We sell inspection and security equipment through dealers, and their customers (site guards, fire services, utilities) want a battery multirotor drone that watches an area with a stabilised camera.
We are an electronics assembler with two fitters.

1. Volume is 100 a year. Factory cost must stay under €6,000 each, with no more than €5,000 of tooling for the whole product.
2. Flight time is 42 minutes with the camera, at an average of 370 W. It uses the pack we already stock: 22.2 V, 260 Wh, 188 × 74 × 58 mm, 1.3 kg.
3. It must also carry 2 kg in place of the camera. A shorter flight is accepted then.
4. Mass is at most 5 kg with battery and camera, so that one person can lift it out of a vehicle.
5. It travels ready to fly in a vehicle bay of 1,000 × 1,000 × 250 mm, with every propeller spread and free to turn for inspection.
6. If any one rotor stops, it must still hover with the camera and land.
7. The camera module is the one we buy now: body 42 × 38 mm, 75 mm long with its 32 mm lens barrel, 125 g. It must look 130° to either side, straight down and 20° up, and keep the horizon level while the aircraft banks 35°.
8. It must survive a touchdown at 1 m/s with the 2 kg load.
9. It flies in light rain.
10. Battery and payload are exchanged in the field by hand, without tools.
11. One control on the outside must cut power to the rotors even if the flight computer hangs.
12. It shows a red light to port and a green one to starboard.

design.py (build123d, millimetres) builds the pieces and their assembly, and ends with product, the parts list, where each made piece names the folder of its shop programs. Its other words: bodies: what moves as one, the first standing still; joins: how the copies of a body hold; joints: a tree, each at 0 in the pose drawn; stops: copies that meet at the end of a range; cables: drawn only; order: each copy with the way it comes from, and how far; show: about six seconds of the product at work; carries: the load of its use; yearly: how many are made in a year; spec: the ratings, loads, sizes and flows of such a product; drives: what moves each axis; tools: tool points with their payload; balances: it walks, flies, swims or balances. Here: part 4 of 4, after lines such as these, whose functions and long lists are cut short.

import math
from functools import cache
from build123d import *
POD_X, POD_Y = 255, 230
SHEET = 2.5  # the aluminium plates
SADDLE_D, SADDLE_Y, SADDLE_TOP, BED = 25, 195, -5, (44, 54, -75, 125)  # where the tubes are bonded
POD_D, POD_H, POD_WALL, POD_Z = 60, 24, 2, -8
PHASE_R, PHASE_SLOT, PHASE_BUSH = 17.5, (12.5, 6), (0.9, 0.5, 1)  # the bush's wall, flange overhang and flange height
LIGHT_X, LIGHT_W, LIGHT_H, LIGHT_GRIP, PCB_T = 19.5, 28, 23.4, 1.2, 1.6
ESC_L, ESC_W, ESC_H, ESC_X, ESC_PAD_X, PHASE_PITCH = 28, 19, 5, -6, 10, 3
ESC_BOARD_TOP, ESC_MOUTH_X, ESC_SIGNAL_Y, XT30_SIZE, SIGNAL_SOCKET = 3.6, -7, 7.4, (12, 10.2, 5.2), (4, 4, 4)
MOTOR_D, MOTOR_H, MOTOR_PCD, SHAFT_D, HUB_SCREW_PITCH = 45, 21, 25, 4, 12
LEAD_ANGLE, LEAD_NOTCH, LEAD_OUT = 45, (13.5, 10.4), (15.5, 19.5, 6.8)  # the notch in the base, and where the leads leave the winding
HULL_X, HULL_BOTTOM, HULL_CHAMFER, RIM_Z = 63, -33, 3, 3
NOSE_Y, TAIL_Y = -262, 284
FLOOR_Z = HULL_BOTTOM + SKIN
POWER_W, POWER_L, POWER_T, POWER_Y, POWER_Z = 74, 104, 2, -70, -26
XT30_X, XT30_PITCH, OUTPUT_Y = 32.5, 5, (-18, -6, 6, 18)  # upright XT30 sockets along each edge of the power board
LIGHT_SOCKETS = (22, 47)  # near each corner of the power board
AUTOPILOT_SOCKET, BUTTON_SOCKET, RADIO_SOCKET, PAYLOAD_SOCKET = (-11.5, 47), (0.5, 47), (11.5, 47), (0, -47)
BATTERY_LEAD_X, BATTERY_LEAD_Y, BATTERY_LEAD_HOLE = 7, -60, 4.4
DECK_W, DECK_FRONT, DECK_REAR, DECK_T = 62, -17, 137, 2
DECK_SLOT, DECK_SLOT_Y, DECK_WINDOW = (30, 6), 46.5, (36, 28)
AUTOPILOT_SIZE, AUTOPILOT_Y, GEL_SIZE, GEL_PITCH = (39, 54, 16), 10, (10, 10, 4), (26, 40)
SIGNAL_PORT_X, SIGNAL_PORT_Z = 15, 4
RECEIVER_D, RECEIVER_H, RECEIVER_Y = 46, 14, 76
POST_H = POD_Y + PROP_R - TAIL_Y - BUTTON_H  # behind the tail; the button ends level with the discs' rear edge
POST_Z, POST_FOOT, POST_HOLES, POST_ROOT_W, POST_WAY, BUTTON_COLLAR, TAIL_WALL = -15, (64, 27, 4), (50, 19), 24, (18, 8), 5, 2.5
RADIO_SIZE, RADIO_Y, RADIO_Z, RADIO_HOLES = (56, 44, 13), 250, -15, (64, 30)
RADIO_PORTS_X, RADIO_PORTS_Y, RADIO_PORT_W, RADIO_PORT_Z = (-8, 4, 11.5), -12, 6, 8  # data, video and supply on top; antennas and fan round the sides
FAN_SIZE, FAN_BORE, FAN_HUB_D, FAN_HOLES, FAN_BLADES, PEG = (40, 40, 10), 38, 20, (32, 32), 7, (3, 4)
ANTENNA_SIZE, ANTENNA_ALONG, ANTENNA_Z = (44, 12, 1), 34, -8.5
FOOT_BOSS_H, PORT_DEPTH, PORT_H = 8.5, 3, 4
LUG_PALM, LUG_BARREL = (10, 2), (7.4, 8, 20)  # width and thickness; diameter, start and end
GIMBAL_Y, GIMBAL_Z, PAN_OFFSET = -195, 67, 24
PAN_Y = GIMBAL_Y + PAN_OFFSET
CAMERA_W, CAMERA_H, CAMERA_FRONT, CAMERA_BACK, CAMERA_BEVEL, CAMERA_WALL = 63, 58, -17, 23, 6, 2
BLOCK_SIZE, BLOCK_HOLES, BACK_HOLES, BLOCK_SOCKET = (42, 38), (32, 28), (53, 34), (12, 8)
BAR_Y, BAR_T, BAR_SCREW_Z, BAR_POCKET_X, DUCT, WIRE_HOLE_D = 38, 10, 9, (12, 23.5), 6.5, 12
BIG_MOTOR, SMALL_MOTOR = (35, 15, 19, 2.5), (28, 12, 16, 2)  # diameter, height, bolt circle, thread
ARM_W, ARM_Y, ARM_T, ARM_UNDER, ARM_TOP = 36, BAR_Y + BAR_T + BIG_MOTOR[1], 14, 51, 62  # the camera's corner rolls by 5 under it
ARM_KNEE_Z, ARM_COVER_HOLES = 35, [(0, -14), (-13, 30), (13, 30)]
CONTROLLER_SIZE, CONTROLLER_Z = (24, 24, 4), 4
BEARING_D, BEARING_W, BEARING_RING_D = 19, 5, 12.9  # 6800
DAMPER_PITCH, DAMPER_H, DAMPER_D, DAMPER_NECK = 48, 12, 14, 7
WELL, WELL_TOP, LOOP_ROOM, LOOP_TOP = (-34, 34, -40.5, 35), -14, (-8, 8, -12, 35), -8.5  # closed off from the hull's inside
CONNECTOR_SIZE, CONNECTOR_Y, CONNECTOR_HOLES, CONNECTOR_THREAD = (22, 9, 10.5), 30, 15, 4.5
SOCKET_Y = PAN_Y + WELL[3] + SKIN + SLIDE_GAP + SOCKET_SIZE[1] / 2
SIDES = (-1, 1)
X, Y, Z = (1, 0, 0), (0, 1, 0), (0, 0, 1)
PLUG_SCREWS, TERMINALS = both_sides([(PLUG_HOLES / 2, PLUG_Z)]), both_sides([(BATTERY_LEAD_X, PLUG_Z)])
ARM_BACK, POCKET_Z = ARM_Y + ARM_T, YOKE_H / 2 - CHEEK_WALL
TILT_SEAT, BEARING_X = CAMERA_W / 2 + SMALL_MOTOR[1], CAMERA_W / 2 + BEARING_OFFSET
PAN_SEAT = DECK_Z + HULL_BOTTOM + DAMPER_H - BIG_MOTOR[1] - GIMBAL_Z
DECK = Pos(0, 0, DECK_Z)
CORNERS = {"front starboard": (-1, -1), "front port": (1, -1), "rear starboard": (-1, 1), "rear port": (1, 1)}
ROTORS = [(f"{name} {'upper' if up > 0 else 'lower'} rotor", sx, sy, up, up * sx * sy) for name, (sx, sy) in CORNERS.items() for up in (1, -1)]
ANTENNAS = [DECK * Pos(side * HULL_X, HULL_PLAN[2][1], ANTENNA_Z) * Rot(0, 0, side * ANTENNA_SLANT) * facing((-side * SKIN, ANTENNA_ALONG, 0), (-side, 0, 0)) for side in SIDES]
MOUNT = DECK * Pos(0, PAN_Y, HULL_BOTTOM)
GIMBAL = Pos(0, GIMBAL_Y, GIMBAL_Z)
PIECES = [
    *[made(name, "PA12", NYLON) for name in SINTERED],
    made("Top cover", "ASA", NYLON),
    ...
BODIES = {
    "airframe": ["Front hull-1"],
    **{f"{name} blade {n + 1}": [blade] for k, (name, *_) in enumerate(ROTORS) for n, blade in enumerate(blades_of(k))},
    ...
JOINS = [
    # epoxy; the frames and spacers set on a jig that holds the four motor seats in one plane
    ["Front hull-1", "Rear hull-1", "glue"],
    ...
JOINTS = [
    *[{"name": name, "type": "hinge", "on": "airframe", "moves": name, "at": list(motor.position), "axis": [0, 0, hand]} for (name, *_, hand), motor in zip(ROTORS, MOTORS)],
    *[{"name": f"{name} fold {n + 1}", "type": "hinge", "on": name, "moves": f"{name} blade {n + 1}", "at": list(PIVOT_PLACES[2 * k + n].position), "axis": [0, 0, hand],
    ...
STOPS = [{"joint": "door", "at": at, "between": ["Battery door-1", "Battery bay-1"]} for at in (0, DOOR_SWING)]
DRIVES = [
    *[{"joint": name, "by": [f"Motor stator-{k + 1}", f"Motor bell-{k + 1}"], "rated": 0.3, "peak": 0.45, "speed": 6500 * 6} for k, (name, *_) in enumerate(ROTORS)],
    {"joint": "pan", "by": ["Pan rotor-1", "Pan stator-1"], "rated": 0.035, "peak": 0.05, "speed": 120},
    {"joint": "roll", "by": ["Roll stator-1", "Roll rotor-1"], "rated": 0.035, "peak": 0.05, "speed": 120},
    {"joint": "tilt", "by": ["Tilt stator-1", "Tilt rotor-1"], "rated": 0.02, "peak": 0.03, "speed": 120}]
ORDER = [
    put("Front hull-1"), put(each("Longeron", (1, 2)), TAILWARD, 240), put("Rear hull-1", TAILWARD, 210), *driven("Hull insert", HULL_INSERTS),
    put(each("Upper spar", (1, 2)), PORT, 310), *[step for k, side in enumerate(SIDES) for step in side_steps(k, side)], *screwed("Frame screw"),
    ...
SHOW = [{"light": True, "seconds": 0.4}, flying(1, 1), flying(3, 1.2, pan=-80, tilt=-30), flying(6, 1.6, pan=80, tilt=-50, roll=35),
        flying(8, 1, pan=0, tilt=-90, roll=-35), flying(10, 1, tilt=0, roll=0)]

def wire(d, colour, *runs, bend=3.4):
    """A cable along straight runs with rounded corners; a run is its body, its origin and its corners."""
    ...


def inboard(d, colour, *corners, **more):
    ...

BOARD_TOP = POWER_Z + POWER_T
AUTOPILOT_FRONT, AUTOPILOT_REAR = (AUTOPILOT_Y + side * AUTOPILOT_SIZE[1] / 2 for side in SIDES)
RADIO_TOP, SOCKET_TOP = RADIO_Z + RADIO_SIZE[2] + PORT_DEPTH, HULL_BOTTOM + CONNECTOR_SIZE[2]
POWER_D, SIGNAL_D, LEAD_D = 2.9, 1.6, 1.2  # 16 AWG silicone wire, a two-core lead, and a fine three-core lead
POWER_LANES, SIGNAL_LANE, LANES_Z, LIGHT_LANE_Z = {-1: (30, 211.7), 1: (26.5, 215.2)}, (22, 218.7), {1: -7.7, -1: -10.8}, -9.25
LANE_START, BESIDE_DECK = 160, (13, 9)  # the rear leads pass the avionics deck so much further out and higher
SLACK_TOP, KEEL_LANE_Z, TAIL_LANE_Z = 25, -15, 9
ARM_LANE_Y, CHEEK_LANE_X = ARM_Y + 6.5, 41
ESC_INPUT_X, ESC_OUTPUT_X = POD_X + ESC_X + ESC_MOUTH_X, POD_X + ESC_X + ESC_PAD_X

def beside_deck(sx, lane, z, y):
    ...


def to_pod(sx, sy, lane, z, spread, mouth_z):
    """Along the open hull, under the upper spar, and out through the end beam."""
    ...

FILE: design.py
def rotor_cables(rotor):
    _, sx, sy, up, _ = rotor
    plate, lane_z, cables = POD_Z + up * POD_H / 2, LANES_Z[up], []
    for pole, lane in POWER_LANES.items():
        spread, z = pole * XT30_PITCH / 2, plate - up * (ESC_BOARD_TOP + XT30_SIZE[2] / 2)
        out = OUTPUT_Y[2 if up > 0 else 3] + spread
        x, y, colour = sx * XT30_X, POWER_Y + sy * out, "black" if pole == sy else "red"
        cables.append(inboard(POWER_D, colour, (x, y, BOARD_TOP + 2), (x, y, SLACK_TOP - 1.1 * out), *[beside_deck(sx, lane, lane_z, 0)] * (sy > 0),
                              *to_pod(sx, sy, lane, lane_z, spread, z + 1.5 - up * 2), (sx * ESC_INPUT_X, sy * (POD_Y + spread), z)))
    x, y, z = sx * SIGNAL_PORT_X, AUTOPILOT_Y + sy * AUTOPILOT_SIZE[1] / 2, plate - up * (ESC_BOARD_TOP + SIGNAL_SOCKET[2] / 2)
    port_z = SIGNAL_PORT_Z + up
    cables.append(inboard(SIGNAL_D, "white", (x, y, port_z), (x, y + sy * 8, port_z), beside_deck(sx, SIGNAL_LANE, lane_z, RECEIVER_Y - 15) if sy > 0 else (sx * SIGNAL_LANE[0], POWER_Y, port_z),
                          *to_pod(sx, sy, SIGNAL_LANE, lane_z, ESC_SIGNAL_Y, z + 1.5 - up * 2), (sx * ESC_INPUT_X, sy * (POD_Y + ESC_SIGNAL_Y), z)))
    x, z = sx * (POD_X + PHASE_R + 0.5), plate - up * (ESC_H + POWER_D / 2)
    for k, colour in enumerate(("black", "red", "yellow")):
        y = sy * POD_Y + PHASE_PITCH * (k - 1)
        cables.append(inboard(POWER_D, colour, (sx * ESC_OUTPUT_X, y, z), (x, y, z), (x, y, plate + up * (SHEET + LEAD_OUT[2])), bend=3.05))
    return cables


def light_cable(sx, sy):
    x, y, reach = sx * LIGHT_SOCKETS[0], POWER_Y + sy * LIGHT_SOCKETS[1], LIGHT_X / math.sqrt(2)
    over_deck = [(x, y, LIGHT_LANE_Z + BESIDE_DECK[1]), beside_deck(sx, SIGNAL_LANE, LIGHT_LANE_Z, 0)]
    return inboard(SIGNAL_D, "orange", (x, y, BOARD_TOP), *(over_deck if sy > 0 else [(x, y, LIGHT_LANE_Z)]), *to_pod(sx, sy, SIGNAL_LANE, LIGHT_LANE_Z, ESC_SIGNAL_Y, POD_Z),
                   (sx * POD_X, sy * POD_Y, POD_Z), (sx * (POD_X + reach), sy * (POD_Y + reach), POD_Z))


def on_board(socket, z=BOARD_TOP):
    return socket[0], POWER_Y + socket[1], z


def to_radio(x):
    """Under the avionics deck, over the rear spar, and down into the radio's top."""
    y = RADIO_Y + RADIO_PORTS_Y
    return [(x, DECK_REAR + 10, KEEL_LANE_Z), (x, SADDLE_Y, TAIL_LANE_Z), (x, y, TAIL_LANE_Z), (x, y, RADIO_TOP)]


def to_button(x):
    """The same way over the rear spar, then down behind the radio and out through the tail into the button post."""
    y = RADIO_Y + RADIO_SIZE[1] / 2 + 2.5
    return [*to_radio(x)[:2], (x, y, TAIL_LANE_Z), (x, y, POST_Z), (x, TAIL_Y + 10, POST_Z), (0, TAIL_Y + POST_H, POST_Z)]


def into_pan_axis(x):
    """From the payload plug, over the damper carrier and down the pan motor's bore."""
    y, z = PAN_Y + CONNECTOR_Y, LOOP_TOP - 3
    return "airframe", DECK, [(x, y, SOCKET_TOP), (x, y, z), (x, PAN_Y, z), (x, PAN_Y, HULL_BOTTOM + DAMPER_H - BIG_MOTOR[1] / 2)]


def fan_cable():
    y, low, high = RADIO_Y + RADIO_SIZE[1] / 2 + PORT_DEPTH, FLOOR_Z + FAN_SIZE[2] / 2, RADIO_Z + RADIO_PORT_Z
    return inboard(LEAD_D, "red", (0, y, high), (0, y + 5, high), (0, y + 5, low), (0, RADIO_Y + FAN_SIZE[1] / 2, low))


def antenna_cable(side, antenna):
    x, z = side * (RADIO_SIZE[0] / 2 + PORT_DEPTH), RADIO_Z + RADIO_PORT_Z
    return inboard(1.4, "grey", (x, RADIO_Y, z), (x + 6 * side, RADIO_Y, z), tuple((DECK.inverse() * antenna * Pos(0, 0, ANTENNA_SIZE[2])).position))


def down_pan_arm(x, y=PAN_OFFSET, lift=-0.8):
    middle = (ARM_UNDER + ARM_TOP) / 2 + lift
    return [(x, y, PAN_SEAT), (x, y, middle), (x, ARM_Y - 9, middle), (x, ARM_LANE_Y + lift, ARM_KNEE_Z)]


def gimbal_motor_leads(side, colour):
    """From the gimbal controller to the pan, roll and tilt motor."""
    x, z, y = 1.8, side * 0.7, BAR_Y + BAR_T / 2
    return [wire(LEAD_D, colour, ("pan arm", GIMBAL, [*down_pan_arm(side, PAN_OFFSET + 4.8, 1.2), (4 * side, CONTROLLER_FACE + 1, CONTROLLER_TOP)])),
            wire(LEAD_D, colour, ("pan arm", GIMBAL, [(5.2 * side, CONTROLLER_FACE, 0), (5.2 * side, ARM_Y, 0)])),
            wire(LEAD_D, colour, ("pan arm", GIMBAL, [(x, CONTROLLER_FACE, z), (x, ARM_Y, z)]),
                 ("yoke", GIMBAL, [(x, y + 7, z), (x, y, z), (CHEEK_LANE_X, y, z), (CHEEK_LANE_X, SMALL_MOTOR[0] / 2, z)]))]


def to_camera(z):
    """Through the roll motor, the bar, the starboard cheek and the trunnion."""
    y = BAR_Y + BAR_T / 2
    return [("yoke", GIMBAL, [(0, y + 7, z), (0, y, z), (-CHEEK_LANE_X, y, z), (-CHEEK_LANE_X - 3.5, 0, z), (-BEARING_X - BEARING_W, 0, z)]),
            ("camera", GIMBAL, [(-CAMERA_W / 2, 0, z), (-BLOCK_SIZE[0] / 2 - PORT_DEPTH, 0, z)])]


CONTROLLER_FACE, CONTROLLER_TOP = ARM_BACK - CONTROLLER_SIZE[2], CONTROLLER_Z + CONTROLLER_SIZE[1] / 2
# Rails
#   22.2 V (25.2 full), 20 A in hover and 140 A peak: battery with its 150 A fuse, anti-spark plug, two 8 AWG leads, shunts on the power board.
#   Motor bus, the same through four transistors on the power board: the eight speed controllers, and nothing else.
#   5 V, 4 A, from a converter behind a 1.5 A fuse: autopilot, and through it the satellite receiver, 0.8 A.
#   12 V, 4 A, from a second converter behind a 1.5 A fuse: the radio alone, and through it its fan, 0.8 A.
#   12 V, 4 A, from a third converter behind a 4 A fuse: the payload socket behind a 3 A resettable fuse (gimbal 2 A peak, camera 0.4),
#   and four light boards of 0.1 A, each behind a 0.2 A resettable fuse.
# Loads and inputs
#   Each rotor motor (18 A peak, 17 from the battery): three 16 AWG phase wires from its 35 A controller, which has a 16 AWG pair
#   with an XT30 plug at each end, and a signal lead from the autopilot. These motors have no brake or encoder.
#   Pan, roll and tilt motors (1.2 A peak a phase) and their encoders: a phase lead and a sensor lead each from the gimbal controller,
#   which takes 12 V and commands from the payload plug. The camera has a lead for supply and video, and one for its
#   inertial sensor. No plug in the gimbal is over 5 x 2.8 (JST SH, four ways), so each passes the narrowest bore, of 6.
#   Stop: the motor bus is dead until the arming button is latched. Releasing it, or the radio's stop line, turns the transistors
#   off without the autopilot. The battery is changed with the button out; pulling it isolates everything.
# The leads to a pod are 40 longer than their way, so that a motor plate lifts off before it is unplugged; the slack lies over the power board.
CABLES = [
    *[inboard(5.8, "red" if x > 0 else "black", (x, BATTERY_LEAD_Y, z + LUG_BARREL[2]), (x, BATTERY_LEAD_Y, POWER_Z)) for x, z in TERMINALS],
    *[cable for rotor in ROTORS for cable in rotor_cables(rotor)],
    *[light_cable(sx, sy) for sx, sy in CORNERS.values()],
    inboard(2.5, "red", on_board(AUTOPILOT_SOCKET), on_board(AUTOPILOT_SOCKET, -12), (AUTOPILOT_SOCKET[0], AUTOPILOT_FRONT - 14, -2),
            (AUTOPILOT_SOCKET[0], AUTOPILOT_FRONT - 14, 10), (AUTOPILOT_SOCKET[0], AUTOPILOT_FRONT, 10)),
    inboard(2, "red", on_board(RADIO_SOCKET), on_board(RADIO_SOCKET, KEEL_LANE_Z), *to_radio(RADIO_PORTS_X[2])),
    inboard(2, "black", on_board(BUTTON_SOCKET), on_board(BUTTON_SOCKET, KEEL_LANE_Z), *to_button(-5)),
    inboard(2, "red", on_board(PAYLOAD_SOCKET), on_board(PAYLOAD_SOCKET, -7), (0, SOCKET_Y - 2, -7), (0, SOCKET_Y - 2, SOCKET_TOP)),
    inboard(2, "blue", (5, SOCKET_Y, SOCKET_TOP), (5, SOCKET_Y, -7), (5, -46, -7), (5, -18, KEEL_LANE_Z), *to_radio(RADIO_PORTS_X[1])),
    inboard(SIGNAL_D, "white", (-3, AUTOPILOT_FRONT, 4), (-3, -60, 4), (-5, -110, -4), (-5, SOCKET_Y, -4), (-5, SOCKET_Y, SOCKET_TOP)),
    inboard(2, "white", (-8, AUTOPILOT_REAR, 6), (-8, DECK_SLOT_Y, 6), (-8, DECK_SLOT_Y, KEEL_LANE_Z), *to_radio(RADIO_PORTS_X[0])),
    inboard(2.5, "black", (0, AUTOPILOT_REAR, 4), (0, RECEIVER_Y - RECEIVER_D / 2, 4)),
    fan_cable(), *[antenna_cable(side, antenna) for side, antenna in zip(SIDES, ANTENNAS)],
    wire(2, "red", into_pan_axis(1.2), ("pan arm", GIMBAL, [*down_pan_arm(1.2), (1.2, CONTROLLER_FACE + 1, CONTROLLER_TOP)])),
    wire(1.5, "blue", into_pan_axis(-1.2), ("pan arm", GIMBAL, [*down_pan_arm(-1.2), (0, ARM_LANE_Y, 0.9), (0, ARM_Y, 0.9)]), *to_camera(0.9)),
    wire(LEAD_D, "white", ("pan arm", GIMBAL, [(0, CONTROLLER_FACE, -0.9), (0, ARM_Y, -0.9)]), *to_camera(-0.9)),
    *gimbal_motor_leads(-1, "black"), *gimbal_motor_leads(1, "grey"),
]

UPPER_THRUST, LOWER_THRUST = 25, 15  # newtons at full power; the lower rotor works in the upper one's wake
product = {
    "name": "Coaxial eight-rotor surveillance drone",
    "yearly": 100,
    "pieces": {name: entry for piece in PIECES for name, entry in piece.items()},
    "bodies": BODIES, "joins": JOINS, "joints": JOINTS, "stops": STOPS, "drives": DRIVES, "cables": CABLES, "order": ORDER, "show": SHOW,
    # The 2 kg take the place of the gimbal camera, on a plate like this one
    "tools": [{"on": "Payload plate-1", "at": list(MOUNT.position), "payload_kg": 2}],
    "balances": True,  # it flies
    "carries": [{"on": ["Payload plate-1"], "newtons": 20}],
    "spec": {"grams": 3850, "volts": 22.2, "watts": 370, "run_hours": 0.7, "mates": [["Motor plate-1", f"PCD {MOTOR_PCD}"]],
             "loads": [{"on": "Motor plate-1", "newtons": UPPER_THRUST, "way": Z}, {"on": "Motor plate-2", "newtons": LOWER_THRUST, "way": Z}]},
}
